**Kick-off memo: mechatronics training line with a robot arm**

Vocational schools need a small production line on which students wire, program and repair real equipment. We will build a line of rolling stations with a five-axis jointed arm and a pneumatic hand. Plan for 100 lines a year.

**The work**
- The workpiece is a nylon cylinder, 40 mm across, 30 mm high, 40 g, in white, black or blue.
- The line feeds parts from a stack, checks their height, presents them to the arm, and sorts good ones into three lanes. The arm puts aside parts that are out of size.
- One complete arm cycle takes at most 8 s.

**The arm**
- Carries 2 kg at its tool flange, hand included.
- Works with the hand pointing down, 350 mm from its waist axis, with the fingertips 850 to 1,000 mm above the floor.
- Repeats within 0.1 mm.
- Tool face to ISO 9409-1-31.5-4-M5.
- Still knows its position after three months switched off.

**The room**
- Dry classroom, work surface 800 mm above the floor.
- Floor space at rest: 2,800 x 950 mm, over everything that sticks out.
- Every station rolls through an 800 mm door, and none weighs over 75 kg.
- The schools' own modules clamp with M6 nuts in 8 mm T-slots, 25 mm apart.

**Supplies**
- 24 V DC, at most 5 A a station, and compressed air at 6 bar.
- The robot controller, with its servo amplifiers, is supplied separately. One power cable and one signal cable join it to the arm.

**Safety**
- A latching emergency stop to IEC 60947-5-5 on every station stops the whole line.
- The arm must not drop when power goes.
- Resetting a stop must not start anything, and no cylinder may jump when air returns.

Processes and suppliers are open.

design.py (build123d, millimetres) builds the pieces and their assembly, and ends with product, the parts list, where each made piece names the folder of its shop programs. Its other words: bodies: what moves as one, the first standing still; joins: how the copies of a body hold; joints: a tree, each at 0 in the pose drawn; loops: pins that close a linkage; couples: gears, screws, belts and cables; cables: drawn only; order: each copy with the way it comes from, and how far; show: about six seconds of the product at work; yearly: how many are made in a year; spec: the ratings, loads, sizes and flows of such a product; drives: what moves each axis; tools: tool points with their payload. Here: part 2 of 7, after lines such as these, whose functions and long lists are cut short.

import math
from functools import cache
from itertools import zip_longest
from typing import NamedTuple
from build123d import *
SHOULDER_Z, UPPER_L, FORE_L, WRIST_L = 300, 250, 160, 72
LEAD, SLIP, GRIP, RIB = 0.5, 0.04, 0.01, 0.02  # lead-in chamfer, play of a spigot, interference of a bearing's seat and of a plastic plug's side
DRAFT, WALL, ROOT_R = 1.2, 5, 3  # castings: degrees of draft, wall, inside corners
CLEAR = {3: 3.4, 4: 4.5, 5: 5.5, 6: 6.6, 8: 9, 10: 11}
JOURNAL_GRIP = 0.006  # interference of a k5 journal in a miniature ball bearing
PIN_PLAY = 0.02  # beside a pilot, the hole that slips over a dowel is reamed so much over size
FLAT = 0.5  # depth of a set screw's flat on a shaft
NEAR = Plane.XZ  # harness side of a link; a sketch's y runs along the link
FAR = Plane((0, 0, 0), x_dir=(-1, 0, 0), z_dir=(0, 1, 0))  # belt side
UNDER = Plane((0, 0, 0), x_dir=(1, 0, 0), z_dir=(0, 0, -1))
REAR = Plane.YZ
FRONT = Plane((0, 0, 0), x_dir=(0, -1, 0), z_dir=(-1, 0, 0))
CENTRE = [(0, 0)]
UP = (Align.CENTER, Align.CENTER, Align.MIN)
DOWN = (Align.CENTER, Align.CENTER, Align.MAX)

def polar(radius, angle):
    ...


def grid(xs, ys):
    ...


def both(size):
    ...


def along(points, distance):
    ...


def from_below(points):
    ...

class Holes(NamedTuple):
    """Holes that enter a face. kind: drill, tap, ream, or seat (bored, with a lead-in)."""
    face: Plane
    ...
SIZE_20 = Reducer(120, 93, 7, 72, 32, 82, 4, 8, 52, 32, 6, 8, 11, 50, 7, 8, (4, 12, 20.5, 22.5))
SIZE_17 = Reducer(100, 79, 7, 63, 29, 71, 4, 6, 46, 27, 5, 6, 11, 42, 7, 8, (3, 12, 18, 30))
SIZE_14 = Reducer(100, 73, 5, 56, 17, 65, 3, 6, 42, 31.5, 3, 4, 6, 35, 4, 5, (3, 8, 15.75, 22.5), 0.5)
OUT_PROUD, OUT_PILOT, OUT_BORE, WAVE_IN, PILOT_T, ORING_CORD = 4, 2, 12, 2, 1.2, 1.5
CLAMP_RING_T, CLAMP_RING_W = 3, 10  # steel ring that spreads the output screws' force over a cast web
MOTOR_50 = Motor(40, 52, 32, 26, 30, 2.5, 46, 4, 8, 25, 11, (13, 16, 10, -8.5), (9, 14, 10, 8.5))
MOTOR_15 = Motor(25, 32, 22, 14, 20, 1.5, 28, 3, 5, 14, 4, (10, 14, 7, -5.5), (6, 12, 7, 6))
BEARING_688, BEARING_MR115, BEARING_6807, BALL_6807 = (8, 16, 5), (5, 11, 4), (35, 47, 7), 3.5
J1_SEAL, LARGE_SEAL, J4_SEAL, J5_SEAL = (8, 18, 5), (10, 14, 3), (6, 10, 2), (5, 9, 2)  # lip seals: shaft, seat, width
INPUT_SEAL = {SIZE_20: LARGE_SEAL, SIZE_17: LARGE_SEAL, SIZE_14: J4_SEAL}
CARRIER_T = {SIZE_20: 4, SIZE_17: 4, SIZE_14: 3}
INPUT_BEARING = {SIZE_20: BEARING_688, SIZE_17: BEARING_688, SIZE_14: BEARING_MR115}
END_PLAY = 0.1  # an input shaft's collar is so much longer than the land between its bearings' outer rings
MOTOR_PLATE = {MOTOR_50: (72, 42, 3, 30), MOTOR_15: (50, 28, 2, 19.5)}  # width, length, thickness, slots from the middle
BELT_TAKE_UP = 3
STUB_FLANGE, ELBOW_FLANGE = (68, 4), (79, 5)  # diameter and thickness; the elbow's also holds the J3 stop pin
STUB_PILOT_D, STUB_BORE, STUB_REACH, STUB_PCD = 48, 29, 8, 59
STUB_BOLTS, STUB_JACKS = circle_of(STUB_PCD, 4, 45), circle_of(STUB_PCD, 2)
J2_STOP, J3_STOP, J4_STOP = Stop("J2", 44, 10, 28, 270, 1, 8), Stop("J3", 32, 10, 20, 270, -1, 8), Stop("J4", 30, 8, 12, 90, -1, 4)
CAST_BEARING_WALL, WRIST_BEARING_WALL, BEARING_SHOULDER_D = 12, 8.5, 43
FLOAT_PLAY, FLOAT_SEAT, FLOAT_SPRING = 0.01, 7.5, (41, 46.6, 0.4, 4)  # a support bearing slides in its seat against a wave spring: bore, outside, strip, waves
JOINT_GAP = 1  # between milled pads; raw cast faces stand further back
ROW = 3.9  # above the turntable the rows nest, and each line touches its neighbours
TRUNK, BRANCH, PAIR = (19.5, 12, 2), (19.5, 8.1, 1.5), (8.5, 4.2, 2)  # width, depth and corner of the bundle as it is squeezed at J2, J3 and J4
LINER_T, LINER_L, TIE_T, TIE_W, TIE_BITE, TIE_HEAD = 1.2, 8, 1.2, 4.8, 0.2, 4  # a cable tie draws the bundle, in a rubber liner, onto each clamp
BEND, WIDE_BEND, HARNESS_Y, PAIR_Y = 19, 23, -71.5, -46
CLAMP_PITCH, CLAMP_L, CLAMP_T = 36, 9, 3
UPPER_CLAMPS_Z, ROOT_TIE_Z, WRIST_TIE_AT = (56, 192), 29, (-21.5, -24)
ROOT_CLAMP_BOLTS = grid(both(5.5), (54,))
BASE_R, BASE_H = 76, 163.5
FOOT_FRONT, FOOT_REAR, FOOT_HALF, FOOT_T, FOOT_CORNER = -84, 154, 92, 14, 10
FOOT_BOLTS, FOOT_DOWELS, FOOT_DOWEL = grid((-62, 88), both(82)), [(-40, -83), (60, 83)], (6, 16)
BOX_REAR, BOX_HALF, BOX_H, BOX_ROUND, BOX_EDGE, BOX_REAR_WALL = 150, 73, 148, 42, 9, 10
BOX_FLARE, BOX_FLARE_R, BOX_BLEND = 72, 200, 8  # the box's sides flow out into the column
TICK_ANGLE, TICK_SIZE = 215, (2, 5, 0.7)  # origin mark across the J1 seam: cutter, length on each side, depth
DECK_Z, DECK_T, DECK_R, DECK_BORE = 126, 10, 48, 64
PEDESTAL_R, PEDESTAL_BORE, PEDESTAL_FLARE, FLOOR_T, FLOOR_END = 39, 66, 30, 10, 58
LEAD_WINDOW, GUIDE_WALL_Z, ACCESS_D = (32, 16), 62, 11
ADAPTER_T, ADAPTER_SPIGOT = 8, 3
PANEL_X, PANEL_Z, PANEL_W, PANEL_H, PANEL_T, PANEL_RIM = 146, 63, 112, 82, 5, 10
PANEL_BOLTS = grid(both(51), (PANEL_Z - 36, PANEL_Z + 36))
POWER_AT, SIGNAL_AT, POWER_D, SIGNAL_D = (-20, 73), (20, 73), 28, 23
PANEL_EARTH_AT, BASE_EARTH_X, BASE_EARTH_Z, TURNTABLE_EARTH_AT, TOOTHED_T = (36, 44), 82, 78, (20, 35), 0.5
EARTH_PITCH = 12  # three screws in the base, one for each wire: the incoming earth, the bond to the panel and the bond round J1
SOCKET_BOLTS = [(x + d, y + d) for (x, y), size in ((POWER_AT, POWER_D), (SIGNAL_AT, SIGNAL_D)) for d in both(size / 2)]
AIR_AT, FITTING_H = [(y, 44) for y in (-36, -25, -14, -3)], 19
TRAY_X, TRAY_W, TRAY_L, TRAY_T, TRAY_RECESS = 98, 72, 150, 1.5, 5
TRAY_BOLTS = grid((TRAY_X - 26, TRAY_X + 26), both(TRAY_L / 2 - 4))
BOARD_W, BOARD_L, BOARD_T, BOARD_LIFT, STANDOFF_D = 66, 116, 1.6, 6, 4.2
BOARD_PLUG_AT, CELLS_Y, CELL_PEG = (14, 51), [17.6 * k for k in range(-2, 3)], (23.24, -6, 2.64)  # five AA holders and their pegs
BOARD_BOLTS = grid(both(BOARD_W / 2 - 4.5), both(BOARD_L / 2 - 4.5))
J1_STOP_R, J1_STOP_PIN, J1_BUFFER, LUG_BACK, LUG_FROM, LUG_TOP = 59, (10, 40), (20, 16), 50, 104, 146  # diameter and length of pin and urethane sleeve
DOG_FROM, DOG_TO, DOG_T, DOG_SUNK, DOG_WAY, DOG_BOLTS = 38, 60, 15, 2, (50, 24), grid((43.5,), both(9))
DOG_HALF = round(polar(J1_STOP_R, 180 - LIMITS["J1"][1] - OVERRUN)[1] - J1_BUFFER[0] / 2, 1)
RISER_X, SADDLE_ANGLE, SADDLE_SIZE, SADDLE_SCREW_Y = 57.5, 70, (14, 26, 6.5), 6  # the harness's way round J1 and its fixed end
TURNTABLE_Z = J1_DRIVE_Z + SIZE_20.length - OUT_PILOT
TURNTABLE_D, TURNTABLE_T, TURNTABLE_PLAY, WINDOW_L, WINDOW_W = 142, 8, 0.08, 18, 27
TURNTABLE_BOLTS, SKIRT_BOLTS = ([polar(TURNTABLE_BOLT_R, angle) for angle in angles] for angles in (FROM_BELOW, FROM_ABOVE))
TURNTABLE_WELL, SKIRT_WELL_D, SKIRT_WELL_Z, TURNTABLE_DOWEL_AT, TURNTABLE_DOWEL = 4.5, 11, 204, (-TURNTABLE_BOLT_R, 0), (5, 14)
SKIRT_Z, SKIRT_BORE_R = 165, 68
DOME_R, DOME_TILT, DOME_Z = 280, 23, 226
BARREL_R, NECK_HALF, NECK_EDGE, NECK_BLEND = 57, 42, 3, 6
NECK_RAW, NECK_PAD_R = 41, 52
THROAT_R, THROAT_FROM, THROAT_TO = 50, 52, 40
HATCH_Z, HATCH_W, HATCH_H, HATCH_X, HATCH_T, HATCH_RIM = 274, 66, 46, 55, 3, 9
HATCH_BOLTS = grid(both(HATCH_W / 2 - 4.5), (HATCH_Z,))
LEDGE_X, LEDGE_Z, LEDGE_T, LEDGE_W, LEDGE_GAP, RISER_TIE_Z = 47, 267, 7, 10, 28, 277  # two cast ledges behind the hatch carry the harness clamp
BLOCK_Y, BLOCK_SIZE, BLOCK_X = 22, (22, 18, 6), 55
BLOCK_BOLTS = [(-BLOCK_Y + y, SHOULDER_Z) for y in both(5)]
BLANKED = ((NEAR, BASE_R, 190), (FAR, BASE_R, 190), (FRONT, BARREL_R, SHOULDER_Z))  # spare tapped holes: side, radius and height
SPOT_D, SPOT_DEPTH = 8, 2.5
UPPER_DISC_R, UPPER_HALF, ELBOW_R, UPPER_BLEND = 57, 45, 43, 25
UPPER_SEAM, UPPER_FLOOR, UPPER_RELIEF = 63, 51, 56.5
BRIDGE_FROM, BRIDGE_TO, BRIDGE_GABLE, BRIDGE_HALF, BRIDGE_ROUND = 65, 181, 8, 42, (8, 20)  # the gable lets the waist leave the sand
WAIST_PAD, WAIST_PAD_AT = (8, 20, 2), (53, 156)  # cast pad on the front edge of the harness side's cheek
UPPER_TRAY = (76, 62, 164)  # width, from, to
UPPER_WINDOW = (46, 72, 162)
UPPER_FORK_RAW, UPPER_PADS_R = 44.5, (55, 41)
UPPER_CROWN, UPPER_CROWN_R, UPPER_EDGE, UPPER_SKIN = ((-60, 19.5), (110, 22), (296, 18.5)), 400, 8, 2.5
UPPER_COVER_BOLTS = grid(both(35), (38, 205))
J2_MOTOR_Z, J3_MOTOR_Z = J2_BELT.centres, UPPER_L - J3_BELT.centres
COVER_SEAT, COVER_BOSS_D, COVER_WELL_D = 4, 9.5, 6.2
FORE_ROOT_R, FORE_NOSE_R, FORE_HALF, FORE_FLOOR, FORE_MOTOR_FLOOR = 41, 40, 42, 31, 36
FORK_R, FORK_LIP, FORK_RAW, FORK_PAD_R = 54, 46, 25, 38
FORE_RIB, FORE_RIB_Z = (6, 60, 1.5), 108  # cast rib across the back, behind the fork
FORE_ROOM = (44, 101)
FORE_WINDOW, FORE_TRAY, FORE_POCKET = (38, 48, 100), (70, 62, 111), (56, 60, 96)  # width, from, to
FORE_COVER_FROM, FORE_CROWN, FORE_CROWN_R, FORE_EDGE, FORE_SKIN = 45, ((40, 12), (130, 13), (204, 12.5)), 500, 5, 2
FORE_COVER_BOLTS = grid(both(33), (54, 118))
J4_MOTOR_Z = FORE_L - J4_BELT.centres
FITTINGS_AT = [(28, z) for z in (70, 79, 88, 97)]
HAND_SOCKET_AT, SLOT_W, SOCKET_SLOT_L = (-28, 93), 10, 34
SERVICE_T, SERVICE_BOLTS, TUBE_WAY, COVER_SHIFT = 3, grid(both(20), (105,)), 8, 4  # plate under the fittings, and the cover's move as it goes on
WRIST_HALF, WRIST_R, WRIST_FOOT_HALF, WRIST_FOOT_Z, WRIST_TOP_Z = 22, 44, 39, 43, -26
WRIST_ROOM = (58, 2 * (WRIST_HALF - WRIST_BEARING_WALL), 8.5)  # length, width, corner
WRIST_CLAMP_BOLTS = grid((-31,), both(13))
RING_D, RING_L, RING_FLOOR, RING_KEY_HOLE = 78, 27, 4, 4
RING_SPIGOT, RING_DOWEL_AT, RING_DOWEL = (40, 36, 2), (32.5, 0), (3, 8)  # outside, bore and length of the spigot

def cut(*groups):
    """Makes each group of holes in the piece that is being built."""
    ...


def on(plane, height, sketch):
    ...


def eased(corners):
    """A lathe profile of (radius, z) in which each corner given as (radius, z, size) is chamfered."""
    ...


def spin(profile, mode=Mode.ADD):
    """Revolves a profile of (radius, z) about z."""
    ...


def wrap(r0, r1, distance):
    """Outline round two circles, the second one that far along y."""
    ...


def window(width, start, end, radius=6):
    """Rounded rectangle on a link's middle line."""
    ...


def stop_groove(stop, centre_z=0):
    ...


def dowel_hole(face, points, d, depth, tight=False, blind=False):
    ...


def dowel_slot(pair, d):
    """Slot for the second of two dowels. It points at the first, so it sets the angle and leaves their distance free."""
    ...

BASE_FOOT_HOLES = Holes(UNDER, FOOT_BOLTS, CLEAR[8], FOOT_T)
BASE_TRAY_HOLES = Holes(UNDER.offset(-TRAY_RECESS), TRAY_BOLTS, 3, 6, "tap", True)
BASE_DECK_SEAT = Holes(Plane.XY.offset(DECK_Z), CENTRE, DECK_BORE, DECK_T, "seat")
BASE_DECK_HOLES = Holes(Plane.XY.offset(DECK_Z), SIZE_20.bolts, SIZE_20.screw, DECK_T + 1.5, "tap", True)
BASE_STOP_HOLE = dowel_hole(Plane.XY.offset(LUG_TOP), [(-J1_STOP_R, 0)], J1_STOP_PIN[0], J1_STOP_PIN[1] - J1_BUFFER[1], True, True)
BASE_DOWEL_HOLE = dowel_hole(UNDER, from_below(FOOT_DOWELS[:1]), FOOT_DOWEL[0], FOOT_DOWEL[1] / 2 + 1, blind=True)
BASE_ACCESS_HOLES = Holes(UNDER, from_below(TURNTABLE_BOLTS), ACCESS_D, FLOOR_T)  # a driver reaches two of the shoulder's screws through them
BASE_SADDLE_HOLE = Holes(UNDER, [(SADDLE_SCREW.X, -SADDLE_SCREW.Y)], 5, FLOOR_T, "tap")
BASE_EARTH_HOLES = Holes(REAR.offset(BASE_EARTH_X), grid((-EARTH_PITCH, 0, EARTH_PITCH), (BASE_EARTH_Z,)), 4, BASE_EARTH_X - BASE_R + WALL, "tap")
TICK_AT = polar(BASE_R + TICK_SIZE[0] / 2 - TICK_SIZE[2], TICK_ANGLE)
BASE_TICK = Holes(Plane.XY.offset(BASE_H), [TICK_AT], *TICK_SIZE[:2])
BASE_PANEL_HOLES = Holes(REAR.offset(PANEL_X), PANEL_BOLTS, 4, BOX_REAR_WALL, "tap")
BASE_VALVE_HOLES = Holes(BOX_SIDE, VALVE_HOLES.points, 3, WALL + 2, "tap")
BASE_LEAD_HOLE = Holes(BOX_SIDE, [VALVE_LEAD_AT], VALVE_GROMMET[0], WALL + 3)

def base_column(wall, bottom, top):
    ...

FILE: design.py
def base_shape(wall=0, bottom=FOOT_T, top=BASE_H):
    """Column and rear box; with a wall, the room inside them. There the column's wall runs on through the box and guides the harness."""
    grow, rear = (FOOT_T - bottom) * math.tan(math.radians(DRAFT)), BOX_REAR - BOX_REAR_WALL * bool(wall)
    half, front = BOX_HALF - 1.4 * wall + grow, BASE_R + (BASE_H - bottom) * math.tan(math.radians(DRAFT)) - 0.1
    side = [*([(0, half)] if wall else [(0, front), (BOX_FLARE, half)]), (rear + grow, half)]
    with BuildPart() as shape:
        with BuildSketch(Plane.XY.offset(bottom)) as plan:
            Polygon(*[(x, -y) for x, y in side], *side[::-1], align=None)
            if not wall:
                fillet(plan.vertices().group_by(Axis.X)[1], BOX_FLARE_R)
        extrude(amount=BOX_H - wall - bottom, taper=DRAFT)
        fillet(shape.edges().group_by(Axis.Z)[-1].sort_by(Axis.X)[-1], BOX_ROUND - wall)
        fillet([e for e in shape.edges() if e.center().Z > bottom + 1 and e.center().X > 20 and abs(e.center().Y) > 20], BOX_EDGE - wall / 2)
        if wall:
            add(base_column(0, GUIDE_WALL_Z, top), mode=Mode.SUBTRACT)
        add(base_column(wall, bottom, top))
        if not wall:
            fillet([e for e in shape.edges().filter_by(GeomType.CIRCLE) if abs(e.arc_center.Z - BOX_H) < 1e-6 and abs(e.arc_center.X) < 1e-6], BOX_BLEND)
    return shape.part


def foot_outline():
    with BuildSketch() as outline:
        with Locations(((FOOT_FRONT + FOOT_REAR) / 2, 0)):
            RectangleRounded(FOOT_REAR - FOOT_FRONT, 2 * FOOT_HALF, FOOT_CORNER)
    return outline.sketch


def base_pedestal(stock=0):
    """The J1 reducer stands on a tube round its motor. A floor joins the tube to the walls, and the stop's lug ties its head to the front."""
    bore, seat, deck, under = PEDESTAL_BORE / 2, DECK_BORE / 2 - stock, DECK_Z + stock, DECK_Z - DECK_T
    with BuildPart() as pedestal:
        with BuildSketch(Plane.XY.offset(-stock)):
            Circle(BASE_R)
            Rectangle(BASE_R, 2 * BOX_HALF - WALL, align=(Align.MIN, Align.CENTER))
            split(bisect_by=REAR.offset(FLOOR_END), keep=Keep.BOTTOM)
            Circle(bore, mode=Mode.SUBTRACT)
        extrude(amount=FLOOR_T + stock)
        spin([(bore, FLOOR_T), (PEDESTAL_R + ROOT_R, FLOOR_T), (PEDESTAL_R, FLOOR_T + 2 * ROOT_R), (PEDESTAL_R, DECK_Z - PEDESTAL_FLARE), (DECK_R, under), (DECK_R, deck),
              (seat, deck), (seat, under + ROOT_R * stock), (bore, under - ROOT_R)])
        with BuildSketch(NEAR):
            Polygon((2 - BASE_R, LUG_FROM), (-PEDESTAL_R, LUG_FROM), (-PEDESTAL_R, deck), (-LUG_BACK, deck), (-LUG_BACK, LUG_TOP), (2 - BASE_R, LUG_TOP), align=None)
        extrude(amount=J1_BUFFER[0] / 2, both=True)
        with BuildSketch(REAR):  # way out for the motor's leads
            with Locations((0, FLOOR_T + LEAD_WINDOW[1] / 2)):
                RectangleRounded(*LEAD_WINDOW, 5)
        extrude(amount=FLOOR_END, mode=Mode.SUBTRACT)
        with BuildSketch(BASE_EARTH_HOLES.face):  # pad for the earth screws, left bare
            with Locations((0, BASE_EARTH_Z)):
                SlotCenterToCenter(2 * EARTH_PITCH, EARTH_PITCH)
        extrude(amount=BASE_R - BASE_EARTH_X - 2)
    return pedestal.part


def tray_outline(play=0):
    with BuildSketch() as outline:
        with Locations((TRAY_X, 0)):
            RectangleRounded(TRAY_W + 2 * play, TRAY_L + 2 * play, 5 + play)
    return outline.sketch


def panel_outline(grow=0):
    return window(PANEL_W + 2 * grow, PANEL_Z - PANEL_H / 2 - grow, PANEL_Z + PANEL_H / 2 + grow, 5 + abs(grow) / 2)


def panel_room():
    """Recess and window for the connector panel; the core forms both."""
    with BuildPart() as room:
        extrude(on(REAR, PANEL_X, panel_outline(1)), BOX_REAR - PANEL_X + 1)
        extrude(on(REAR, PANEL_X, panel_outline(-PANEL_RIM)), -BOX_REAR_WALL)
    return room.part


@cache
def base_outside(top=BASE_H):
    with BuildPart() as outside:
        extrude(foot_outline(), FOOT_T, taper=DRAFT)
        add(base_shape(top=top))
        fillet(outside.faces().filter_by(Plane.XY).sort_by(Axis.Z)[1].inner_wires()[0].edges(), ROOT_R)
    return outside.part


@cache
def make_base():
    with BuildPart() as base:
        add(base_outside())
        add(base_shape(WALL, -1, BASE_H + 1), mode=Mode.SUBTRACT)
        add(base_pedestal())
        extrude(tray_outline(1), TRAY_RECESS, mode=Mode.SUBTRACT)
        add(panel_room(), mode=Mode.SUBTRACT)
        extrude(dowel_slot(FOOT_DOWELS, FOOT_DOWEL[0]), BASE_DOWEL_HOLE.depth, mode=Mode.SUBTRACT)
        cut(BASE_FOOT_HOLES, BASE_DOWEL_HOLE, BASE_TRAY_HOLES, BASE_ACCESS_HOLES, BASE_SADDLE_HOLE, BASE_DECK_SEAT, BASE_DECK_HOLES, BASE_STOP_HOLE)
        cut(BASE_PANEL_HOLES, BASE_EARTH_HOLES, BASE_VALVE_HOLES, BASE_LEAD_HOLE, BASE_TICK)
    return base.part


PANEL_SCREW_HOLES = Holes(Plane.XY.offset(PANEL_T), PANEL_BOLTS, CLEAR[4], PANEL_T)
PANEL_TAPS = [Holes(Plane.XY.offset(PANEL_T), points, d, PANEL_T, "tap") for points, d in ((AIR_AT, 5), (SOCKET_BOLTS, 3), ([PANEL_EARTH_AT], 4))]


@cache
def make_connector_panel():
    top = Plane.XY.offset(PANEL_T)
    with BuildPart() as panel:
        extrude(panel_outline(), PANEL_T)
        cut(PANEL_SCREW_HOLES, Holes(top, [POWER_AT], POWER_D, PANEL_T), Holes(top, [SIGNAL_AT], SIGNAL_D, PANEL_T), *PANEL_TAPS)
    return panel.part


TRAY_STANDOFF_HOLES = Holes(Plane.XY.offset(TRAY_T), [(TRAY_X + x, y) for x, y in BOARD_BOLTS], STANDOFF_D, TRAY_T, "ream")


@cache
def make_battery_tray():
    with BuildPart() as tray:
        extrude(tray_outline(), TRAY_T)
        cut(Holes(Plane.XY.offset(TRAY_T), TRAY_BOLTS, CLEAR[3], TRAY_T), TRAY_STANDOFF_HOLES)
    return tray.part


@cache
def make_battery_board():  # its cells are changed through the connector panel's window
    with BuildPart() as board:
        Box(BOARD_W, BOARD_L, BOARD_T, align=UP)
        pegs = [(way * CELL_PEG[0], y + way * CELL_PEG[1]) for y in CELLS_Y for way in both(1)]
        cut(Holes(Plane.XY.offset(BOARD_T), BOARD_BOLTS, 3.2, BOARD_T), Holes(Plane.XY.offset(BOARD_T), pegs, CELL_PEG[2], BOARD_T))
    return board.part


J1_SEAL_FLOOR, J1_PILOT_FLOOR = J1_SEAL[2] - PILOT_T, ADAPTER_T - MOTOR_50.pilot_t - 0.3
J1_ADAPTER_PROFILE = eased([(J1_SEAL[1] / 2, -PILOT_T, LEAD), (SIZE_20.pilot_d / 2 - SLIP / 2, -PILOT_T, 0.3), (SIZE_20.pilot_d / 2 - SLIP / 2, 0), (SIZE_20.flange_d / 2, 0, LEAD),
                            (SIZE_20.flange_d / 2, ADAPTER_T, LEAD), (DECK_BORE / 2 - SLIP / 2, ADAPTER_T), (DECK_BORE / 2 - SLIP / 2, ADAPTER_T + ADAPTER_SPIGOT, LEAD),
                            (DECK_BORE / 2 - 4, ADAPTER_T + ADAPTER_SPIGOT), (DECK_BORE / 2 - 4, ADAPTER_T), (MOTOR_50.pilot_d / 2, ADAPTER_T, LEAD),
                            (MOTOR_50.pilot_d / 2, J1_PILOT_FLOOR), (J1_SEAL[1] / 2 - 2, J1_PILOT_FLOOR), (J1_SEAL[1] / 2 - 2, J1_SEAL_FLOOR), (J1_SEAL[1] / 2, J1_SEAL_FLOOR)])
J1_ADAPTER_HOLES = (Holes(UNDER, SIZE_20.bolts, CLEAR[4], ADAPTER_T), Holes(UNDER.offset(PILOT_T), MOTOR_50.bolts, CLEAR[4], ADAPTER_T + PILOT_T),
                    Holes(UNDER.offset(PILOT_T), MOTOR_50.bolts, 8, PILOT_T + 3))


@cache
def make_j1_adapter():
    with BuildPart() as adapter:
        spin(J1_ADAPTER_PROFILE)
        cut(*J1_ADAPTER_HOLES)
    return adapter.part


# The turntable is shut at its middle, as it closes the reducer's grease room.
TURNTABLE_PROFILE = eased([(0, OUT_PILOT), (SIZE_20.out_d / 2, OUT_PILOT), (SIZE_20.out_d / 2, 0, LEAD), ((TURNTABLE_D - TURNTABLE_PLAY) / 2, 0, LEAD),
                           ((TURNTABLE_D - TURNTABLE_PLAY) / 2, TURNTABLE_T, LEAD), (0, TURNTABLE_T)])
TURNTABLE_TOP = Plane.XY.offset(TURNTABLE_T)
TURNTABLE_EARTH_HOLE = Holes(TURNTABLE_TOP, [TURNTABLE_EARTH_AT], 4, TURNTABLE_T, "tap")
TURNTABLE_HOLES = (Holes(TURNTABLE_TOP, SIZE_20.out_bolts, CLEAR[SIZE_20.out_screw], TURNTABLE_T), Holes(TURNTABLE_TOP, TURNTABLE_BOLTS + DOG_BOLTS, CLEAR[5], TURNTABLE_T),
                   dowel_hole(TURNTABLE_TOP, SIZE_20.dowel_at(-1), SIZE_20.dowel[0] + PIN_PLAY, TURNTABLE_T), dowel_hole(TURNTABLE_TOP, [TURNTABLE_DOWEL_AT], TURNTABLE_DOWEL[0], TURNTABLE_T, True),
                   TURNTABLE_EARTH_HOLE, Holes(TURNTABLE_TOP, SKIRT_BOLTS, 5, TURNTABLE_T, "tap"))
TURNTABLE_WELLS = Holes(UNDER, from_below(TURNTABLE_BOLTS), 10, TURNTABLE_WELL)  # the heads pass over the J1 buffer


def harness_window():
    with BuildSketch() as opening:
        with Locations((RISER_X, 0)):
            RectangleRounded(WINDOW_L, WINDOW_W, 5)
    return opening.sketch


def dog_block(play=0):
    with BuildSketch() as block:
        with Locations(((DOG_FROM + DOG_TO) / 2, 0)):
            RectangleRounded(DOG_TO - DOG_FROM + play, 2 * DOG_HALF + play, 3)
    return block.sketch


@cache
def make_turntable():
    with BuildPart() as table:
        spin(TURNTABLE_PROFILE)
        extrude(harness_window(), TURNTABLE_T, mode=Mode.SUBTRACT)
        extrude(dog_block(SLIP), DOG_SUNK, mode=Mode.SUBTRACT)
        cut(*TURNTABLE_HOLES, TURNTABLE_WELLS)
    return table.part


DOG_HOLES = Holes(Plane.XY.offset(DOG_T), DOG_BOLTS, 5, DOG_T, "tap")


def dog_outline():
    with BuildSketch() as outline:
        add(dog_block())
        with Locations((DOG_WAY[0], 0)):
            RectangleRounded(2 * DOG_T, DOG_WAY[1], 4, align=(Align.MIN, Align.CENTER), mode=Mode.SUBTRACT)
    return outline.sketch


@cache
def make_stop_dog():
    """Sits in a pocket under the turntable, round the harness. Its flanks meet the buffer before the harness nears the lug."""
    with BuildPart() as dog:
        extrude(dog_outline(), DOG_T)
        cut(DOG_HOLES)
    return dog.part


# ================================================================ Shoulder
def driven_side(unit, half, floor, z):
    """Clearance bore, pilot, screw and dowel holes that take a reducer's output on the belt side of a link."""
    face = floor + unit.flange_t - unit.length
    return (Holes(FAR.offset(half), [(0, z)], unit.body_d + 2, half - face - OUT_PILOT),
            Holes(FAR.offset(face + OUT_PILOT), [(0, z)], unit.out_d, OUT_PILOT, "seat"),
            Holes(FAR.offset(face), along(unit.out_bolts, z), CLEAR[unit.out_screw], WEB_T), dowel_hole(FAR.offset(face), along(unit.dowel_at(), z), unit.dowel[0] + PIN_PLAY, WEB_T))


def bearing_side(half, z, wall):
    """Sliding seat of the support bearing, and the way through which the output's screws are driven."""
    return (Holes(NEAR.offset(half), [(0, z)], BEARING_6807[1] + FLOAT_PLAY, FLOAT_SEAT, "seat"), Holes(NEAR.offset(half), [(0, z)], BEARING_SHOULDER_D, wall))


def clamp_ring_profile(unit):
    inner, outer = (unit.out_pcd - CLAMP_RING_W) / 2, (unit.out_pcd + CLAMP_RING_W) / 2
    return eased([(inner, 0, 0.3), (outer, 0, 0.3), (outer, CLAMP_RING_T, 0.3), (inner, CLAMP_RING_T, 0.3)])


def clamp_ring_holes(unit):
    return Holes(Plane.XY.offset(CLAMP_RING_T), unit.out_bolts, CLEAR[unit.out_screw], CLAMP_RING_T)


@cache
def make_clamp_ring(unit):
    with BuildPart() as ring:
        spin(clamp_ring_profile(unit))
        cut(clamp_ring_holes(unit))
    return ring.part


WEB_T = 7
SEAT_Z = TURNTABLE_Z + TURNTABLE_T
SHOULDER_DRIVE = driven_side(SIZE_20, NECK_HALF, UPPER_FLOOR, SHOULDER_Z)
SHOULDER_BEARING = bearing_side(NECK_HALF, SHOULDER_Z, CAST_BEARING_WALL)
SHOULDER_SEAT = Holes(UNDER.offset(-SKIRT_Z), CENTRE, TURNTABLE_D, SEAT_Z - SKIRT_Z, "seat")
SHOULDER_FOOT_HOLES = Holes(UNDER.offset(-SEAT_Z), from_below(TURNTABLE_BOLTS), 5, 10, "tap", True)
SKIRT_WELLS = Holes(Plane.XY.offset(SHOULDER_Z - BARREL_R), SKIRT_BOLTS, SKIRT_WELL_D, SHOULDER_Z - BARREL_R - SKIRT_WELL_Z)
SKIRT_HOLES = Holes(UNDER.offset(-SEAT_Z), from_below(SKIRT_BOLTS), CLEAR[5], SKIRT_WELL_Z - SEAT_Z)
SHOULDER_DOWEL_HOLE = dowel_hole(UNDER.offset(-SEAT_Z), [TURNTABLE_DOWEL_AT], TURNTABLE_DOWEL[0] + PIN_PLAY, TURNTABLE_DOWEL[1] / 2 + 1, blind=True)
SHOULDER_HATCH_HOLES = Holes(REAR.offset(HATCH_X), HATCH_BOLTS, 3, WALL + 2, "tap")
SHOULDER_CLAMP_HOLES = Holes(REAR.offset(LEDGE_X), grid(both(CLAMP_PITCH / 2), (LEDGE_Z,)), 3, LEDGE_T, "tap")
SHOULDER_BLOCK_HOLES = Holes(FRONT.offset(BLOCK_X), BLOCK_BOLTS, 3, WALL + 1, "tap")
BLANKED_HOLES = [Holes(side.offset(radius - SPOT_DEPTH), [(0, z)], 4, 7, "tap") for side, radius, z in BLANKED]
BLANKED_SPOTS = [Holes(side.offset(radius), [(0, z)], SPOT_D, SPOT_DEPTH) for side, radius, z in BLANKED]
SHOULDER_TICK = Holes(UNDER.offset(-SKIRT_Z), [(TICK_AT[0], -TICK_AT[1])], *TICK_SIZE[:2])


def neck_outline(wall=0):
    """Barrel, with a hollow throat in front that lets the upper arm swing down."""
    r, throat, bottom = BARREL_R - wall, THROAT_R + wall, 184
    dx, dz = polar(BARREL_R + THROAT_R, 270 - THROAT_FROM)
    arc = [(dx + x, SHOULDER_Z + dz + z) for x, z in (polar(throat, a) for a in (90 - THROAT_FROM, 0, -THROAT_TO))]
    toe = (arc[2][0] - (arc[2][1] - bottom) * math.tan(math.radians(THROAT_TO)), bottom)
    with BuildSketch() as outline:
        with BuildLine():
            ThreePointArc((r, SHOULDER_Z), (0, SHOULDER_Z + r), arc[0])
            ThreePointArc(*arc)
            Polyline(arc[2], toe, (r, bottom), (r, SHOULDER_Z))
        make_face()
    return outline.sketch


DOME_CENTRE = Vector(0, 0, DOME_Z) + Vector(0, 0, -DOME_R).rotate(Axis.Y, -DOME_TILT)


def skirt(radius, wall, bottom):
    with BuildPart() as shape:
        with Locations((0, 0, bottom)):
            Cylinder(radius, DOME_Z, align=UP)
        with Locations(DOME_CENTRE):
            Sphere(DOME_R - wall, rotation=(90, 0, 0), mode=Mode.INTERSECT)
    return shape.part


@cache
def shoulder_shape(stock=0):
    """stock: what the mill takes off the two pads that run between the upper arm's cheeks."""
    with BuildPart() as neck:
        extrude(NEAR * neck_outline(), NECK_RAW, both=True, taper=DRAFT)
        fillet([e for e in neck.edges() if abs(e.center().Y) > NECK_RAW - 0.1 and e.center().Z > 185], NECK_EDGE)
    with BuildPart() as shape:
        add(skirt(BASE_R, 0, SKIRT_Z))
        fillet([e for e in shape.edges() if e.length > BASE_R * 2 and e.center().Z > SKIRT_Z + 1], NECK_EDGE)
        add(neck.part)
        on_dome = [e for e in shape.edges() if all(abs((e @ k - DOME_CENTRE).length - DOME_R) < 0.01 for k in (0.1, 0.5, 0.9))]
        fillet([e for e in on_dome if e.length < 2 * BASE_R and e.center().X < BARREL_R - 2 * NECK_EDGE], NECK_BLEND)
        with Locations(*[side.offset(NECK_RAW).location * Pos(0, SHOULDER_Z) for side in (NEAR, FAR)]):
            rise = NECK_HALF - NECK_RAW + stock
            Cone(NECK_PAD_R, NECK_PAD_R - 0.1 * rise, rise, align=UP)
    return shape.part


@cache
def shoulder_room():
    web = UPPER_FLOOR + SIZE_20.flange_t - SIZE_20.length - WEB_T
    with BuildPart() as room:
        add(skirt(SKIRT_BORE_R, WALL, SKIRT_Z))
        with Locations(*[(*polar(SKIRT_BORE_R - 2, math.degrees(math.atan2(y, x))), SKIRT_Z) for x, y in (*TURNTABLE_BOLTS, *SKIRT_BOLTS, TURNTABLE_DOWEL_AT)]):
            Cylinder(11, DOME_Z, align=UP, mode=Mode.SUBTRACT)
        extrude(on(NEAR, NECK_RAW - WALL, neck_outline(WALL + 1)), -2 * (NECK_RAW - WALL))
        with Locations(FAR.offset(web).location * Pos(0, SHOULDER_Z)):
            Cylinder(SIZE_20.body_d / 2 + 1 + WALL, NECK_HALF, align=UP, mode=Mode.SUBTRACT)
        with Locations(NEAR.offset(NECK_HALF - CAST_BEARING_WALL).location * Pos(0, SHOULDER_Z)):
            Cylinder(J2_STOP.radius + J2_STOP.width / 2 + WALL, CAST_BEARING_WALL, align=UP, mode=Mode.SUBTRACT)
        with Locations(*[(LEDGE_X - LEDGE_T, y, LEDGE_Z) for y in both((LEDGE_GAP + NECK_HALF) / 2)]):
            Box(BARREL_R, NECK_HALF, LEDGE_W, align=(Align.MIN, Align.CENTER, Align.CENTER), mode=Mode.SUBTRACT)
    return room.part


def hatch_outline(grow=0):
    return window(HATCH_W + 2 * grow, HATCH_Z - HATCH_H / 2 - grow, HATCH_Z + HATCH_H / 2 + grow, 5 + abs(grow) / 2)


def block_flat():
    with BuildSketch() as flat:
        with Locations((-BLOCK_Y, SHOULDER_Z)):
            RectangleRounded(BLOCK_SIZE[0] + 4, 44, 4)
    return flat.sketch


@cache
def make_shoulder():
    with BuildPart() as shoulder:
        add(shoulder_shape())
        add(shoulder_room(), mode=Mode.SUBTRACT)
        extrude(on(REAR, HATCH_X, hatch_outline(1)), 4, mode=Mode.SUBTRACT)
        extrude(on(REAR, HATCH_X, hatch_outline(-HATCH_RIM)), LEDGE_X - HATCH_X, mode=Mode.SUBTRACT)
        extrude(on(FRONT, BLOCK_X, block_flat()), 4, mode=Mode.SUBTRACT)
        extrude(on(NEAR, NECK_HALF, stop_groove(J2_STOP, SHOULDER_Z)), -J2_STOP.depth, mode=Mode.SUBTRACT)
        cut(SHOULDER_SEAT, SHOULDER_FOOT_HOLES, SHOULDER_DOWEL_HOLE, *SHOULDER_DRIVE, *SHOULDER_BEARING, SHOULDER_HATCH_HOLES, SHOULDER_BLOCK_HOLES)
        cut(SKIRT_WELLS, SKIRT_HOLES, SHOULDER_CLAMP_HOLES, *BLANKED_SPOTS, *BLANKED_HOLES, SHOULDER_TICK)
    return shoulder.part


@cache
def make_shoulder_cover():
    with BuildPart() as cover:
        extrude(hatch_outline(), HATCH_T)
        cut(Holes(Plane.XY.offset(HATCH_T), HATCH_BOLTS, CLEAR[3], HATCH_T))
    return cover.part


BLOCK_TOP = Plane.XY.offset(BLOCK_SIZE[2])
BLOCK_HOLES = (Holes(BLOCK_TOP, grid(both(5), (0,)), CLEAR[3], BLOCK_SIZE[2]), Holes(BLOCK_TOP, grid(both(5), (0,)), 6, 3))


def block_outline():
    with BuildSketch() as outline:
        RectangleRounded(*BLOCK_SIZE[:2], 1)
    return outline.sketch


@cache
def make_origin_block():
    with BuildPart() as block:
        extrude(block_outline(), BLOCK_SIZE[2])
        cut(*BLOCK_HOLES)
    return block.part


# ================================================================ Upper arm
def reducer_seat(unit, floor, web, z):
    return (Holes(FAR.offset(floor), [(0, z)], unit.body_d, web, "seat"), Holes(FAR.offset(floor), along(unit.bolts, z), unit.screw, web, "tap"))


def stub_seat(floor, web, z):
    return Holes(NEAR.offset(floor), [(0, z)], STUB_PILOT_D, web, "seat"), Holes(NEAR.offset(floor), along(STUB_BOLTS, z), 4, web, "tap")


def plate_bolts(motor, z=0):
    return grid(both(MOTOR_PLATE[motor][3]), (z,))


CHEEK_T = UPPER_FLOOR - NECK_HALF - JOINT_GAP
UPPER_J2_SEAT, UPPER_J3_SEAT = reducer_seat(SIZE_20, UPPER_FLOOR, CHEEK_T, 0), reducer_seat(SIZE_17, UPPER_FLOOR, CHEEK_T, UPPER_L)

UPPER_J2_STUB, UPPER_J3_STUB = stub_seat(UPPER_FLOOR, CHEEK_T, 0), stub_seat(UPPER_FLOOR, CHEEK_T, UPPER_L)
UPPER_PIN_HOLES = (dowel_hole(NEAR.offset(UPPER_SEAM), [J2_STOP.pin], J2_STOP.pin_d, UPPER_SEAM - NECK_HALF - JOINT_GAP, True),
                   dowel_hole(NEAR.offset(UPPER_FLOOR), along([J3_STOP.pin], UPPER_L), J3_STOP.pin_d, CHEEK_T))
UPPER_PLATE_HOLES = Holes(FAR.offset(UPPER_FLOOR), plate_bolts(MOTOR_50, J2_MOTOR_Z) + plate_bolts(MOTOR_50, J3_MOTOR_Z), 4, CHEEK_T, "tap")
UPPER_ELBOW_WELLS = [Holes(side.offset(UPPER_SEAM), [(0, UPPER_L)], d + 0.6, UPPER_SEAM - UPPER_FLOOR) for side, d in ((FAR, SIZE_17.flange_d), (NEAR, ELBOW_FLANGE[0]))]
UPPER_COVER_HOLES = [Holes(side.offset(UPPER_SEAM), UPPER_COVER_BOLTS, 3, 7, "tap", True) for side in (FAR, NEAR)]
UPPER_CLAMP_HOLES = [Holes(NEAR.offset(y), grid(both(CLAMP_PITCH / 2), (z,)), 3, CHEEK_T, "tap") for y, z in zip((UPPER_FLOOR, UPPER_SEAM), UPPER_CLAMPS_Z)]


def upper_outline(inset=0):
    with BuildSketch() as outline:
        add(wrap(UPPER_HALF - inset, ELBOW_R - inset, UPPER_L))
        Circle(UPPER_DISC_R - inset)
        fillet([v for v in outline.vertices() if 0 < v.Y < UPPER_DISC_R and abs(v.X) < UPPER_HALF + 1], UPPER_BLEND + inset)
    return outline.sketch


def upper_tray(side, inset=0):
    """On the harness side the cheek keeps its full thickness round the J2 stop pin."""
    width, start, end = UPPER_TRAY
    with BuildSketch() as tray:
        Circle(SIZE_20.flange_d / 2 + 1 - inset)
        if side is NEAR:
            split(bisect_by=NEAR.offset(STUB_FLANGE[0] / 2 + 1 - inset), keep=Keep.BOTTOM)
            fillet(tray.vertices().group_by(Axis.Y)[0], 8)
        Rectangle(58 - 2 * inset, start + 10, align=(Align.CENTER, Align.MIN))
        add(window(width - 2 * inset, start + inset, end - inset, 8))
    return tray.sketch


def fork_gap(half, start, length):
    """Room between the two cheeks. It opens from the parting plane both ways, by the draft and by the bridge's gable."""
    reach, slope = UPPER_DISC_R + 3, math.tan(math.radians(DRAFT))
    with BuildPart() as gap:
        for x in (0, reach):
            with BuildSketch(Plane.YZ.offset(x)):
                with Locations((0, start - BRIDGE_GABLE * x / UPPER_HALF + length / 2)):
                    RectangleRounded(2 * (half + slope * x), length, 3)
        loft(ruled=True)
        mirror(about=Plane.YZ)
    return gap.part


def bridge_outline(wall=0):
    """The waist that joins the two cheeks and holds the J2 and J3 motors."""
    half, low, high = BRIDGE_HALF - wall, BRIDGE_FROM + 0.8 * wall, BRIDGE_TO - wall
    rise = BRIDGE_GABLE * half / UPPER_HALF
    with BuildSketch() as outline:
        Polygon((0, low), (half, low + rise), (half, high - rise), (0, high), (-half, high - rise), (-half, low + rise), align=None)
        for level, radius in zip((low + rise, high - rise), BRIDGE_ROUND):
            fillet([v for v in outline.vertices() if abs(v.Y - level) < 1e-6], radius - wall / 2)
    return outline.sketch


@cache
def upper_shape():
    with BuildPart() as relief:
        add(fork_gap(UPPER_RELIEF, BRIDGE_TO + 1, UPPER_L))
        with Locations(NEAR.location * Pos(0, UPPER_L)):
            Cylinder(ELBOW_R - 0.5, 2 * UPPER_SEAM, mode=Mode.SUBTRACT)
    with BuildPart() as shape:
        extrude(NEAR * upper_outline(), UPPER_SEAM, both=True)
        add([fork_gap(UPPER_FORK_RAW, -UPPER_L / 2, 2 * UPPER_L), relief.part], mode=Mode.SUBTRACT)
        extrude(NEAR * bridge_outline(), UPPER_FLOOR - 2, both=True)
        with BuildSketch(FRONT.offset(ELBOW_R)):
            with Locations(WAIST_PAD_AT):
                RectangleRounded(*WAIST_PAD[:2], ROOT_R)
        extrude(amount=WAIST_PAD[2] + 1, taper=15)
    return shape.part


def fork_pads(half, floor, *pads):
    """Raised faces inside a fork, which are milled to the joint's running gap. pads: radius and place along the link."""
    with BuildPart() as raised:
        for radius, z in pads:
            with Locations(*[side.offset(half).location * Pos(0, z) for side in (NEAR, FAR)]):
                Cylinder(radius, floor - half, align=UP)
    return raised.part


UPPER_PADS = tuple(zip(UPPER_PADS_R, (0, UPPER_L)))


@cache
def make_upper_arm():
    with BuildPart() as arm:
        add([upper_shape(), fork_pads(NECK_HALF + JOINT_GAP, UPPER_FLOOR, *UPPER_PADS)])
        extrude(NEAR * bridge_outline(WALL), UPPER_FLOOR - CHEEK_T, both=True, mode=Mode.SUBTRACT)
        extrude(NEAR * window(*UPPER_WINDOW, 4), UPPER_SEAM, both=True, mode=Mode.SUBTRACT)
        for side in (NEAR, FAR):
            extrude(on(side, UPPER_FLOOR, upper_tray(side)), UPPER_SEAM, mode=Mode.SUBTRACT)
        cut(*UPPER_ELBOW_WELLS, *UPPER_J2_SEAT, *UPPER_J3_SEAT, *UPPER_J2_STUB, *UPPER_J3_STUB, *UPPER_PIN_HOLES, UPPER_PLATE_HOLES, *UPPER_COVER_HOLES, *UPPER_CLAMP_HOLES)
    return arm.part


def crowned(outline, crown, crown_r, edge, skin=0):
    """A cover's body: its outline under a face that is crowned along and across, with a round edge."""
    (y0, z0), (y1, z1), (y2, z2) = crown
    with BuildSketch() as section:
        with BuildLine():
            ThreePointArc((y0, z0 - skin), (y1, z1 - skin), (y2, z2 - skin))
            Polyline((y2, z2 - skin), (y2, -crown_r), (y0, -crown_r), (y0, z0 - skin))
        make_face()
    axis = Axis((0, 0, -crown_r), (0, 1, 0))
    with BuildPart() as body:
        revolve((Plane.YZ * section.sketch).rotate(axis, -20), axis, 40)
        extrude(outline, 2 * z1, mode=Mode.INTERSECT)
        fillet(body.faces().sort_by(Axis.Z)[-1].edges(), edge - skin)
    return body.part


def cover_shell(outside, inside, bolts):
    """Hollow cover with a well for each screw."""
    with BuildPart() as room:
        add(inside)
        with Locations(*bolts):
            Cylinder(COVER_BOSS_D / 2, 30, align=UP, mode=Mode.SUBTRACT)
    with BuildPart() as shell:
        add(outside)
        add(room.part, mode=Mode.SUBTRACT)
        cut(Holes(Plane.XY.offset(30), bolts, COVER_WELL_D, 30 - COVER_SEAT), Holes(Plane.XY.offset(COVER_SEAT), bolts, CLEAR[3], COVER_SEAT))
    return shell.part


@cache
def make_upper_cover():
    with BuildPart() as cover:
        add(cover_shell(*(crowned(upper_outline(skin), UPPER_CROWN, UPPER_CROWN_R, UPPER_EDGE, skin) for skin in (0, UPPER_SKIN)), UPPER_COVER_BOLTS))
    return cover.part


# ================================================================ Turned and cut parts of the belt drives
def carrier_height(unit):
    """Two bearings, and between them the lip seal that keeps the reducer's grease off the belt."""
    return 2 * INPUT_BEARING[unit][2] + INPUT_SEAL[unit][2] + END_PLAY - PILOT_T


def carrier_profile(unit):
    """Both outer rings slide in their seats."""
    seat, width = (INPUT_BEARING[unit][1] + FLOAT_PLAY) / 2, INPUT_BEARING[unit][2]
    top, pilot, lip = carrier_height(unit), unit.pilot_d / 2 - SLIP / 2, INPUT_SEAL[unit][1] / 2
    return eased([(seat, -PILOT_T, 0.3), (pilot, -PILOT_T, 0.3), (pilot, 0), (unit.flange_d / 2, 0, 0.3), (unit.flange_d / 2, CARRIER_T[unit], LEAD), (seat + 4, CARRIER_T[unit]),
                  (seat + 4, top, LEAD), (seat, top, 0.3), (seat, top - width), (lip, top - width), (lip, width - PILOT_T), (seat, width - PILOT_T)])


def carrier_holes(unit):
    return Holes(Plane.XY.offset(CARRIER_T[unit]), unit.bolts, CLEAR[unit.screw], CARRIER_T[unit])


@cache
def make_carrier(unit):
    with BuildPart() as carrier:
        spin(carrier_profile(unit))
        cut(carrier_holes(unit))
    return carrier.part


def shaft_ends(unit, belt):
    return 2 * unit.bore_lip - WAVE_IN - unit.wave_t - unit.hub_t, carrier_height(unit) + belt.pulley_t


def shaft_profile(unit, belt):
    """Each bearing is pressed on by its inner ring, from its own end, up to the collar on which the seal runs. The shaft is tight only under the rings."""
    (low, high), (bore, _, width), top = shaft_ends(unit, belt), INPUT_BEARING[unit], carrier_height(unit)
    collar, tight, loose = INPUT_SEAL[unit][0] / 2, (bore + JOURNAL_GRIP) / 2, bore / 2 - GRIP
    return eased([(0, low), (loose, low, 0.3), (loose, -PILOT_T), (tight, LEAD - PILOT_T), (tight, width - PILOT_T), (collar, width - PILOT_T), (collar, top - width, width / 10 - 0.2),
                  (tight, top - width), (tight, top - LEAD), (loose, top), (loose, high, 0.3), (0, high)])


def shaft_flats(unit, belt):
    """Distance from the axis, start and end of the flats for the wave generator and the pulley."""
    low, high = shaft_ends(unit, belt)
    return (unit.bore / 2 - FLAT, low, -WAVE_IN - unit.wave_t), (INPUT_BEARING[unit][0] / 2 - FLAT, high - belt.pulley_t + 1, high)


@cache
def make_input_shaft(unit, belt):
    with BuildPart() as shaft:
        spin(shaft_profile(unit, belt))
        for x, start, end in shaft_flats(unit, belt):
            with Locations((x, 0, start)):
                Box(2, unit.bore, end - start, align=(Align.MIN, Align.CENTER, Align.MIN), mode=Mode.SUBTRACT)
    return shaft.part


STUB_END, STUB_JOURNAL = -STUB_REACH - BEARING_6807[2], BEARING_6807[0] + GRIP


def stub_profile(flange):
    d, t = flange
    return eased([(STUB_BORE / 2, STUB_END, 1), (STUB_JOURNAL / 2, STUB_END, LEAD), (STUB_JOURNAL / 2, -STUB_REACH), (BEARING_6807[0] / 2 + 1.5, -STUB_REACH),
                  (BEARING_6807[0] / 2 + 1.5, -STUB_REACH + 2), (STUB_PILOT_D / 2 - SLIP / 2, -STUB_REACH + 2, LEAD), (STUB_PILOT_D / 2 - SLIP / 2, 0),
                  (d / 2, 0, 0.3), (d / 2, t, LEAD), (STUB_BORE / 2, t, 3)])


def stub_holes(flange):
    """Fixing holes, two threads that jack it out, and in the elbow's the hole for the stop pin."""
    face, t = Plane.XY.offset(flange[1]), flange[1]
    return [Holes(face, STUB_BOLTS, CLEAR[4], t), Holes(face, STUB_JACKS, 4, t, "tap"), *[dowel_hole(face, [J3_STOP.pin], J3_STOP.pin_d, t, True)] * (flange == ELBOW_FLANGE)]


@cache
def make_stub(flange):
    with BuildPart() as stub:
        spin(stub_profile(flange))
        cut(*stub_holes(flange))
    return stub.part


@cache
def make_motor_plate(motor):
    width, length, thickness, _ = MOTOR_PLATE[motor]
    with BuildPart() as plate:
        with BuildSketch():
            RectangleRounded(width, length, 6)
            Circle(motor.pilot_d / 2 + 0.15, mode=Mode.SUBTRACT)
            with Locations(*motor.bolts):
                Circle(CLEAR[motor.screw] / 2, mode=Mode.SUBTRACT)
            with Locations(*plate_bolts(motor)):
                SlotCenterToCenter(BELT_TAKE_UP, CLEAR[motor.screw], rotation=90, mode=Mode.SUBTRACT)
        extrude(amount=thickness)
    return plate.part


# ================================================================ Harness clamps
def lined(bundle):
    """Depth of a bundle in its liner, as the tie squeezes it."""
    return bundle[1] + 2 * (LINER_T - TIE_BITE)


TALL_H, LOW_H = -HARNESS_Y - UPPER_FLOOR - lined(TRUNK) / 2, ROW / 2 - HARNESS_Y - UPPER_SEAM - lined(BRANCH) / 2
PAIR_H, RISER_H = -PAIR_Y - FORE_FLOOR - SERVICE_T - lined(PAIR) / 2, BEND + WIDE_BEND + lined(TRUNK) / 2 + CLAMP_T - LEDGE_X


def bundle_outline(bundle, grow=0):
    with BuildSketch() as outline:
        RectangleRounded(bundle[0] + 2 * grow, bundle[1] + 2 * grow, bundle[2] + grow)
    return outline.sketch


@cache
def make_liner(bundle):
    """Rubber tape wound tight round the bundle, which runs along z. It is drawn into the tie and the clamp by what they squeeze it."""
    with BuildPart() as liner:
        extrude(bundle_outline(bundle, LINER_T), LINER_L / 2, both=True)
        extrude(bundle_outline(bundle), LINER_L / 2, both=True, mode=Mode.SUBTRACT)
    return liner.part


@cache
def make_clamp_tie(bundle):
    """Runs round the liner, and round the clamp's bar on its -y side."""
    width, depth = bundle[0] + 2 * (LINER_T - TIE_BITE), lined(bundle) + CLAMP_T
    with BuildPart() as tie:
        for grow, mode in ((TIE_T, Mode.ADD), (0, Mode.SUBTRACT)):
            with BuildSketch() as loop:
                with Locations((0, -CLAMP_T / 2)):
                    Rectangle(width + 2 * grow, depth + 2 * grow)
                fillet(loop.vertices().group_by(Axis.Y)[-1], bundle[2] + LINER_T - TIE_BITE + grow)
                fillet(loop.vertices().group_by(Axis.Y)[0], LINER_T - TIE_BITE + grow)
            extrude(amount=TIE_W / 2, both=True, mode=mode)
        with Locations(((width + TIE_HEAD + TIE_T) / 2, 0)):
            Box(TIE_HEAD, TIE_HEAD, TIE_W + 2)
    return tie.part


@cache
def make_harness_clamp(bundle, height, pitch=CLAMP_PITCH):
    """Saddle that rises to the bundle, with a tunnel for the tie under its bar."""
    with BuildPart() as clamp:
        with BuildSketch():
            SlotCenterToCenter(pitch, CLAMP_L)
        extrude(amount=CLAMP_T)
        Box(bundle[0], CLAMP_L, height, align=UP)
        with Locations((0, 0, height)):
            Box(bundle[0] + 2 * (LINER_T + 2 * TIE_T), TIE_W + 0.6, CLAMP_T + 2 * TIE_T + LEAD, align=DOWN, mode=Mode.SUBTRACT)
            Box(bundle[0], CLAMP_L, CLAMP_T, align=DOWN)
        cut(Holes(Plane.XY.offset(CLAMP_T), grid(both(pitch / 2), (0,)), CLEAR[3], CLAMP_T))
    return clamp.part


@cache
def make_shoulder_clamp():
    """Goes in through the hatch and bridges the two ledges; the harness is tied to its tongue in the open window."""
    with BuildPart() as clamp:
        with BuildSketch():
            SlotCenterToCenter(CLAMP_PITCH, CLAMP_L)
            Rectangle(TRUNK[0], RISER_TIE_Z - LEDGE_Z + CLAMP_L / 2, align=(Align.CENTER, Align.MIN))
        extrude(amount=RISER_H)
        Box(TRUNK[0] + 2 * LINER_T, HATCH_H, RISER_H - CLAMP_T, align=UP, mode=Mode.SUBTRACT)
        with Locations((0, RISER_TIE_Z - LEDGE_Z + CLAMP_L / 2, RISER_H)):  # a lip keeps the tie on
            Box(TRUNK[0], 1.5, TIE_T, align=(Align.CENTER, Align.MAX, Align.MIN))
        cut(Holes(Plane.XY.offset(RISER_H), grid(both(CLAMP_PITCH / 2), (0,)), CLEAR[3], RISER_H))
    return clamp.part


@cache
def make_forearm_clamp():
    """Stands on the forearm's far wall, under the window, and reaches back into the root."""
    bed, tip, heel, toe = lined(BRANCH) / 2 - ROW / 2, ROOT_TIE_Z - CLAMP_L / 2, FORE_ROOM[0] + 2, ROOT_CLAMP_BOLTS[0][1] + CLAMP_L / 2
    with BuildPart() as clamp:
        with BuildSketch(REAR):
            Polygon((bed, tip), (bed + CLAMP_T + TIE_T, tip), (bed + CLAMP_T + TIE_T, tip + 1.5), (bed + CLAMP_T, tip + 1.5), (bed + CLAMP_T, tip + CLAMP_L - 1), (FORE_FLOOR - 10, heel),
                    (FORE_FLOOR, heel), (FORE_FLOOR, toe), (FORE_FLOOR - CLAMP_T, toe), (FORE_FLOOR - CLAMP_T, heel + 4.5), (FORE_FLOOR - 14, heel + 4.5), (bed, tip + CLAMP_L + 2), align=None)
        extrude(amount=BRANCH[0] / 2, both=True)
        cut(Holes(FAR.offset(FORE_FLOOR), ROOT_CLAMP_BOLTS, CLEAR[3], CLAMP_T))
    return clamp.part


@cache
def make_wrist_clamp():
    """Lies on the housing's rim under the cap, and hangs into the motor's room."""
    (x, z), (bolt_x, bolt_y) = WRIST_TIE_AT, WRIST_CLAMP_BOLTS[1]
    bed, back, tip = x - lined(PAIR) / 2, bolt_x - CLAMP_L / 2, z + CLAMP_L / 2
    with BuildPart() as clamp:
        with Locations((bed, 0, WRIST_TOP_Z - CLAMP_T)):
            Box(bed - back, 2 * bolt_y + CLAMP_L, CLAMP_T, align=(Align.MAX, Align.CENTER, Align.MIN))
        with Locations((bed, 0, z)):  # way for the tie
            Box(CLAMP_T + 2 * TIE_T, PAIR[0] + 2 * (LINER_T + 2 * TIE_T), TIE_W + 0.6, align=(Align.MAX, Align.CENTER, Align.CENTER), mode=Mode.SUBTRACT)
        with Locations((bed, 0, tip)):
            Box(CLAMP_T, PAIR[0], tip - WRIST_TOP_Z + CLAMP_T, align=(Align.MAX, Align.CENTER, Align.MAX))
            Box(CLAMP_T + TIE_T, PAIR[0], 1.5, align=(Align.MAX, Align.CENTER, Align.MAX))
        cut(Holes(Plane.XY.offset(WRIST_TOP_Z), WRIST_CLAMP_BOLTS, CLEAR[3], CLAMP_T))
    return clamp.part


# ================================================================ Forearm
FORK_HALF = WRIST_HALF + JOINT_GAP
FORE_DRIVE = driven_side(SIZE_17, FORE_HALF, UPPER_FLOOR, 0)
FORE_BEARING = bearing_side(FORE_HALF, 0, CAST_BEARING_WALL)
FORE_J4_SEAT, FORE_J4_STUB = reducer_seat(SIZE_14, FORE_FLOOR, FORE_FLOOR - FORK_HALF, FORE_L), stub_seat(FORE_FLOOR, FORE_FLOOR - FORK_HALF, FORE_L)
FORE_PIN_HOLE = dowel_hole(NEAR.offset(FORE_FLOOR), along([J4_STOP.pin], FORE_L), J4_STOP.pin_d, FORE_FLOOR - FORK_HALF, True)
FORE_WELL = Holes(FAR.offset(FORE_HALF), [(0, FORE_L)], SIZE_14.flange_d + 0.6, FORE_HALF - FORE_FLOOR)
FORE_PLATE_HOLES = Holes(FAR.offset(FORE_MOTOR_FLOOR), plate_bolts(MOTOR_15, J4_MOTOR_Z), 3, FORE_MOTOR_FLOOR - FORE_FLOOR, "tap")
FORE_SERVICE_HOLES = Holes(NEAR.offset(FORE_FLOOR), SERVICE_BOLTS, 3, 7, "tap", True)
FORE_CLAMP_HOLES = Holes(FAR.offset(FORE_HALF), ROOT_CLAMP_BOLTS, 3, FORE_HALF - FORE_FLOOR, "tap")
FORE_COVER_HOLES = [Holes(side.offset(FORE_HALF), FORE_COVER_BOLTS, 3, 7, "tap", True) for side in (FAR, NEAR)]


def fore_outline(inset=0):
    return wrap(FORE_ROOT_R - inset, FORE_NOSE_R - inset, FORE_L)


def fork_slot(length=FORE_NOSE_R + 5):
    with BuildSketch() as slot:
        with Locations((0, FORE_L - FORK_LIP)):
            Rectangle(4 * FORE_NOSE_R, FORK_LIP + length, align=(Align.CENTER, Align.MIN))
        with Locations((0, FORE_L)):
            Circle(FORK_R)
    return slot.sketch


def fore_tray(inset=0):
    width, start, end = FORE_TRAY
    with BuildSketch() as tray:
        add(window(width - 2 * inset, start + inset, end - inset))
        add(window(44 - 2 * inset, end - 20, FORE_L))
        with Locations((0, FORE_L)):
            Circle(STUB_FLANGE[0] / 2 + 1 - inset)
    return tray.sketch


def fitting_slots(width, socket_l, before=0):
    """One slot round the air fittings and one round the hand socket."""
    (x, first), (_, last) = FITTINGS_AT[0], FITTINGS_AT[-1]
    with BuildSketch() as slots:
        with Locations((x, (first - before + last) / 2)):
            SlotCenterToCenter(last - first + before, width, rotation=90)
        with Locations(HAND_SOCKET_AT):
            SlotOverall(socket_l, width, rotation=90)
    return slots.sketch


def tube_ways():
    """Tubes and lead are drawn out through these, put on their fittings outside, and fed back."""
    return fitting_slots(TUBE_WAY, TUBE_WAY + 4)


def motor_window():
    return window(MOTOR_15.side + 3, J4_MOTOR_Z - 16, J4_MOTOR_Z + 16, 4)


@cache
def fore_room():
    web = UPPER_FLOOR + SIZE_17.flange_t - SIZE_17.length - WEB_T
    start, end = FORE_ROOM
    with BuildPart() as room:
        extrude(on(FAR, web, wrap(FORE_ROOT_R - WALL, FORE_ROOT_R - WALL - 0.5, start - 20)), CAST_BEARING_WALL - FORE_HALF - web)
        extrude(on(FAR, FORE_FLOOR, window(2 * (FORE_NOSE_R - WALL), start, end, 4)), -FORE_FLOOR - FORK_HALF)
        extrude(on(FAR, web, window(2 * (FORE_NOSE_R - WALL), 20, end, 4)), -web - FORK_HALF)
    return room.part


def fore_rib():
    with BuildPart() as rib:
        with BuildSketch(REAR.offset(FORE_NOSE_R)):
            with Locations((0, FORE_RIB_Z)):
                RectangleRounded(FORE_RIB[1], FORE_RIB[0], 2.5)
        extrude(amount=FORE_RIB[2], taper=40)
    return rib.part


@cache
def make_forearm():
    with BuildPart() as arm:
        extrude(NEAR * fore_outline(), FORE_HALF, both=True)
        add(fore_rib())
        extrude(NEAR * fork_slot(), FORK_RAW, both=True, mode=Mode.SUBTRACT)
        add(fork_pads(FORK_HALF, FORE_FLOOR, (FORK_PAD_R, FORE_L)))
        add(fore_room(), mode=Mode.SUBTRACT)
        extrude(on(NEAR, FORE_FLOOR, fore_tray()), FORE_HALF, mode=Mode.SUBTRACT)
        extrude(NEAR * window(*FORE_WINDOW), FORE_HALF, mode=Mode.SUBTRACT)
        extrude(on(FAR, FORE_MOTOR_FLOOR, window(*FORE_POCKET)), FORE_HALF, mode=Mode.SUBTRACT)
        extrude(FAR * motor_window(), FORE_HALF, mode=Mode.SUBTRACT)
        extrude(on(NEAR, FORE_FLOOR, tube_ways()), FORK_HALF - FORE_FLOOR, mode=Mode.SUBTRACT)
        extrude(on(NEAR, FORE_HALF, stop_groove(J3_STOP)), -J3_STOP.depth, mode=Mode.SUBTRACT)
        cut(*FORE_DRIVE, *FORE_BEARING, FORE_WELL, *FORE_J4_SEAT, *FORE_J4_STUB, FORE_PIN_HOLE, FORE_PLATE_HOLES, FORE_SERVICE_HOLES, FORE_CLAMP_HOLES, *FORE_COVER_HOLES)
    return arm.part


SERVICE_PLATE_TAPS = Holes(Plane.XY.offset(SERVICE_T), FITTINGS_AT + [HAND_SOCKET_AT], 5, SERVICE_T, "tap")


@cache
def make_service_plate():
    """Carries the air fittings and the hand socket, astride the J4 motor."""
    width, start, end = FORE_TRAY
    with BuildPart() as plate:
        extrude(window(width - 2, start + 1, end - 1, 5), SERVICE_T)
        extrude(window(*FORE_WINDOW), SERVICE_T, mode=Mode.SUBTRACT)
        cut(SERVICE_PLATE_TAPS, Holes(SERVICE_PLATE_TAPS.face, SERVICE_BOLTS, CLEAR[3], SERVICE_T))
    return plate.part


def fore_cover_outline(inset=0):
    with BuildSketch() as outline:
        add(fore_outline(inset))
        with Locations((0, FORE_COVER_FROM + inset)):
            Rectangle(4 * FORE_ROOT_R, FORE_L, align=(Align.CENTER, Align.MAX), mode=Mode.SUBTRACT)
        fillet(outline.vertices().group_by(Axis.Y)[0], 7 - inset)
    return outline.sketch


@cache
def make_fore_cover(slotted):
    with BuildPart() as cover:
        add(cover_shell(*(crowned(fore_cover_outline(skin), FORE_CROWN, FORE_CROWN_R, FORE_EDGE, skin) for skin in (0, FORE_SKIN)), FORE_COVER_BOLTS))
        if slotted:
            extrude(fitting_slots(SLOT_W, SOCKET_SLOT_L, COVER_SHIFT), 20, mode=Mode.SUBTRACT)
    return cover.part


# ================================================================ Wrist
J4_FACE = FORE_FLOOR + SIZE_14.flange_t - SIZE_14.length
J4_HEAD_Y = J4_FACE - 2.3
WRIST_PILOT = Holes(FAR.offset(WRIST_HALF), CENTRE, SIZE_14.out_d, WRIST_HALF - J4_FACE, "seat")
WRIST_DRIVE_HOLES = Holes(FAR.offset(J4_FACE), SIZE_14.out_bolts, CLEAR[3], WEB_T)
WRIST_HEAD_WELLS = Holes(NEAR.offset(-WRIST_ROOM[1] / 2), SIZE_14.out_bolts, 6, J4_HEAD_Y - WRIST_ROOM[1] / 2)
WRIST_DOWEL_HOLE = dowel_hole(FAR.offset(J4_FACE), SIZE_14.dowel_at(), SIZE_14.dowel[0], J4_FACE - WRIST_ROOM[1] / 2)
WRIST_BEARING = bearing_side(WRIST_HALF, 0, WRIST_BEARING_WALL)
WRIST_RING_SEAT = Holes(Plane.XY.offset(WRIST_FOOT_Z), CENTRE, RING_SPIGOT[0], RING_SPIGOT[2] + LEAD, "seat")
WRIST_RING_DOWEL = dowel_hole(Plane.XY.offset(WRIST_FOOT_Z), [RING_DOWEL_AT], RING_DOWEL[0], RING_DOWEL[1] - RING_FLOOR + LEAD, True, True)
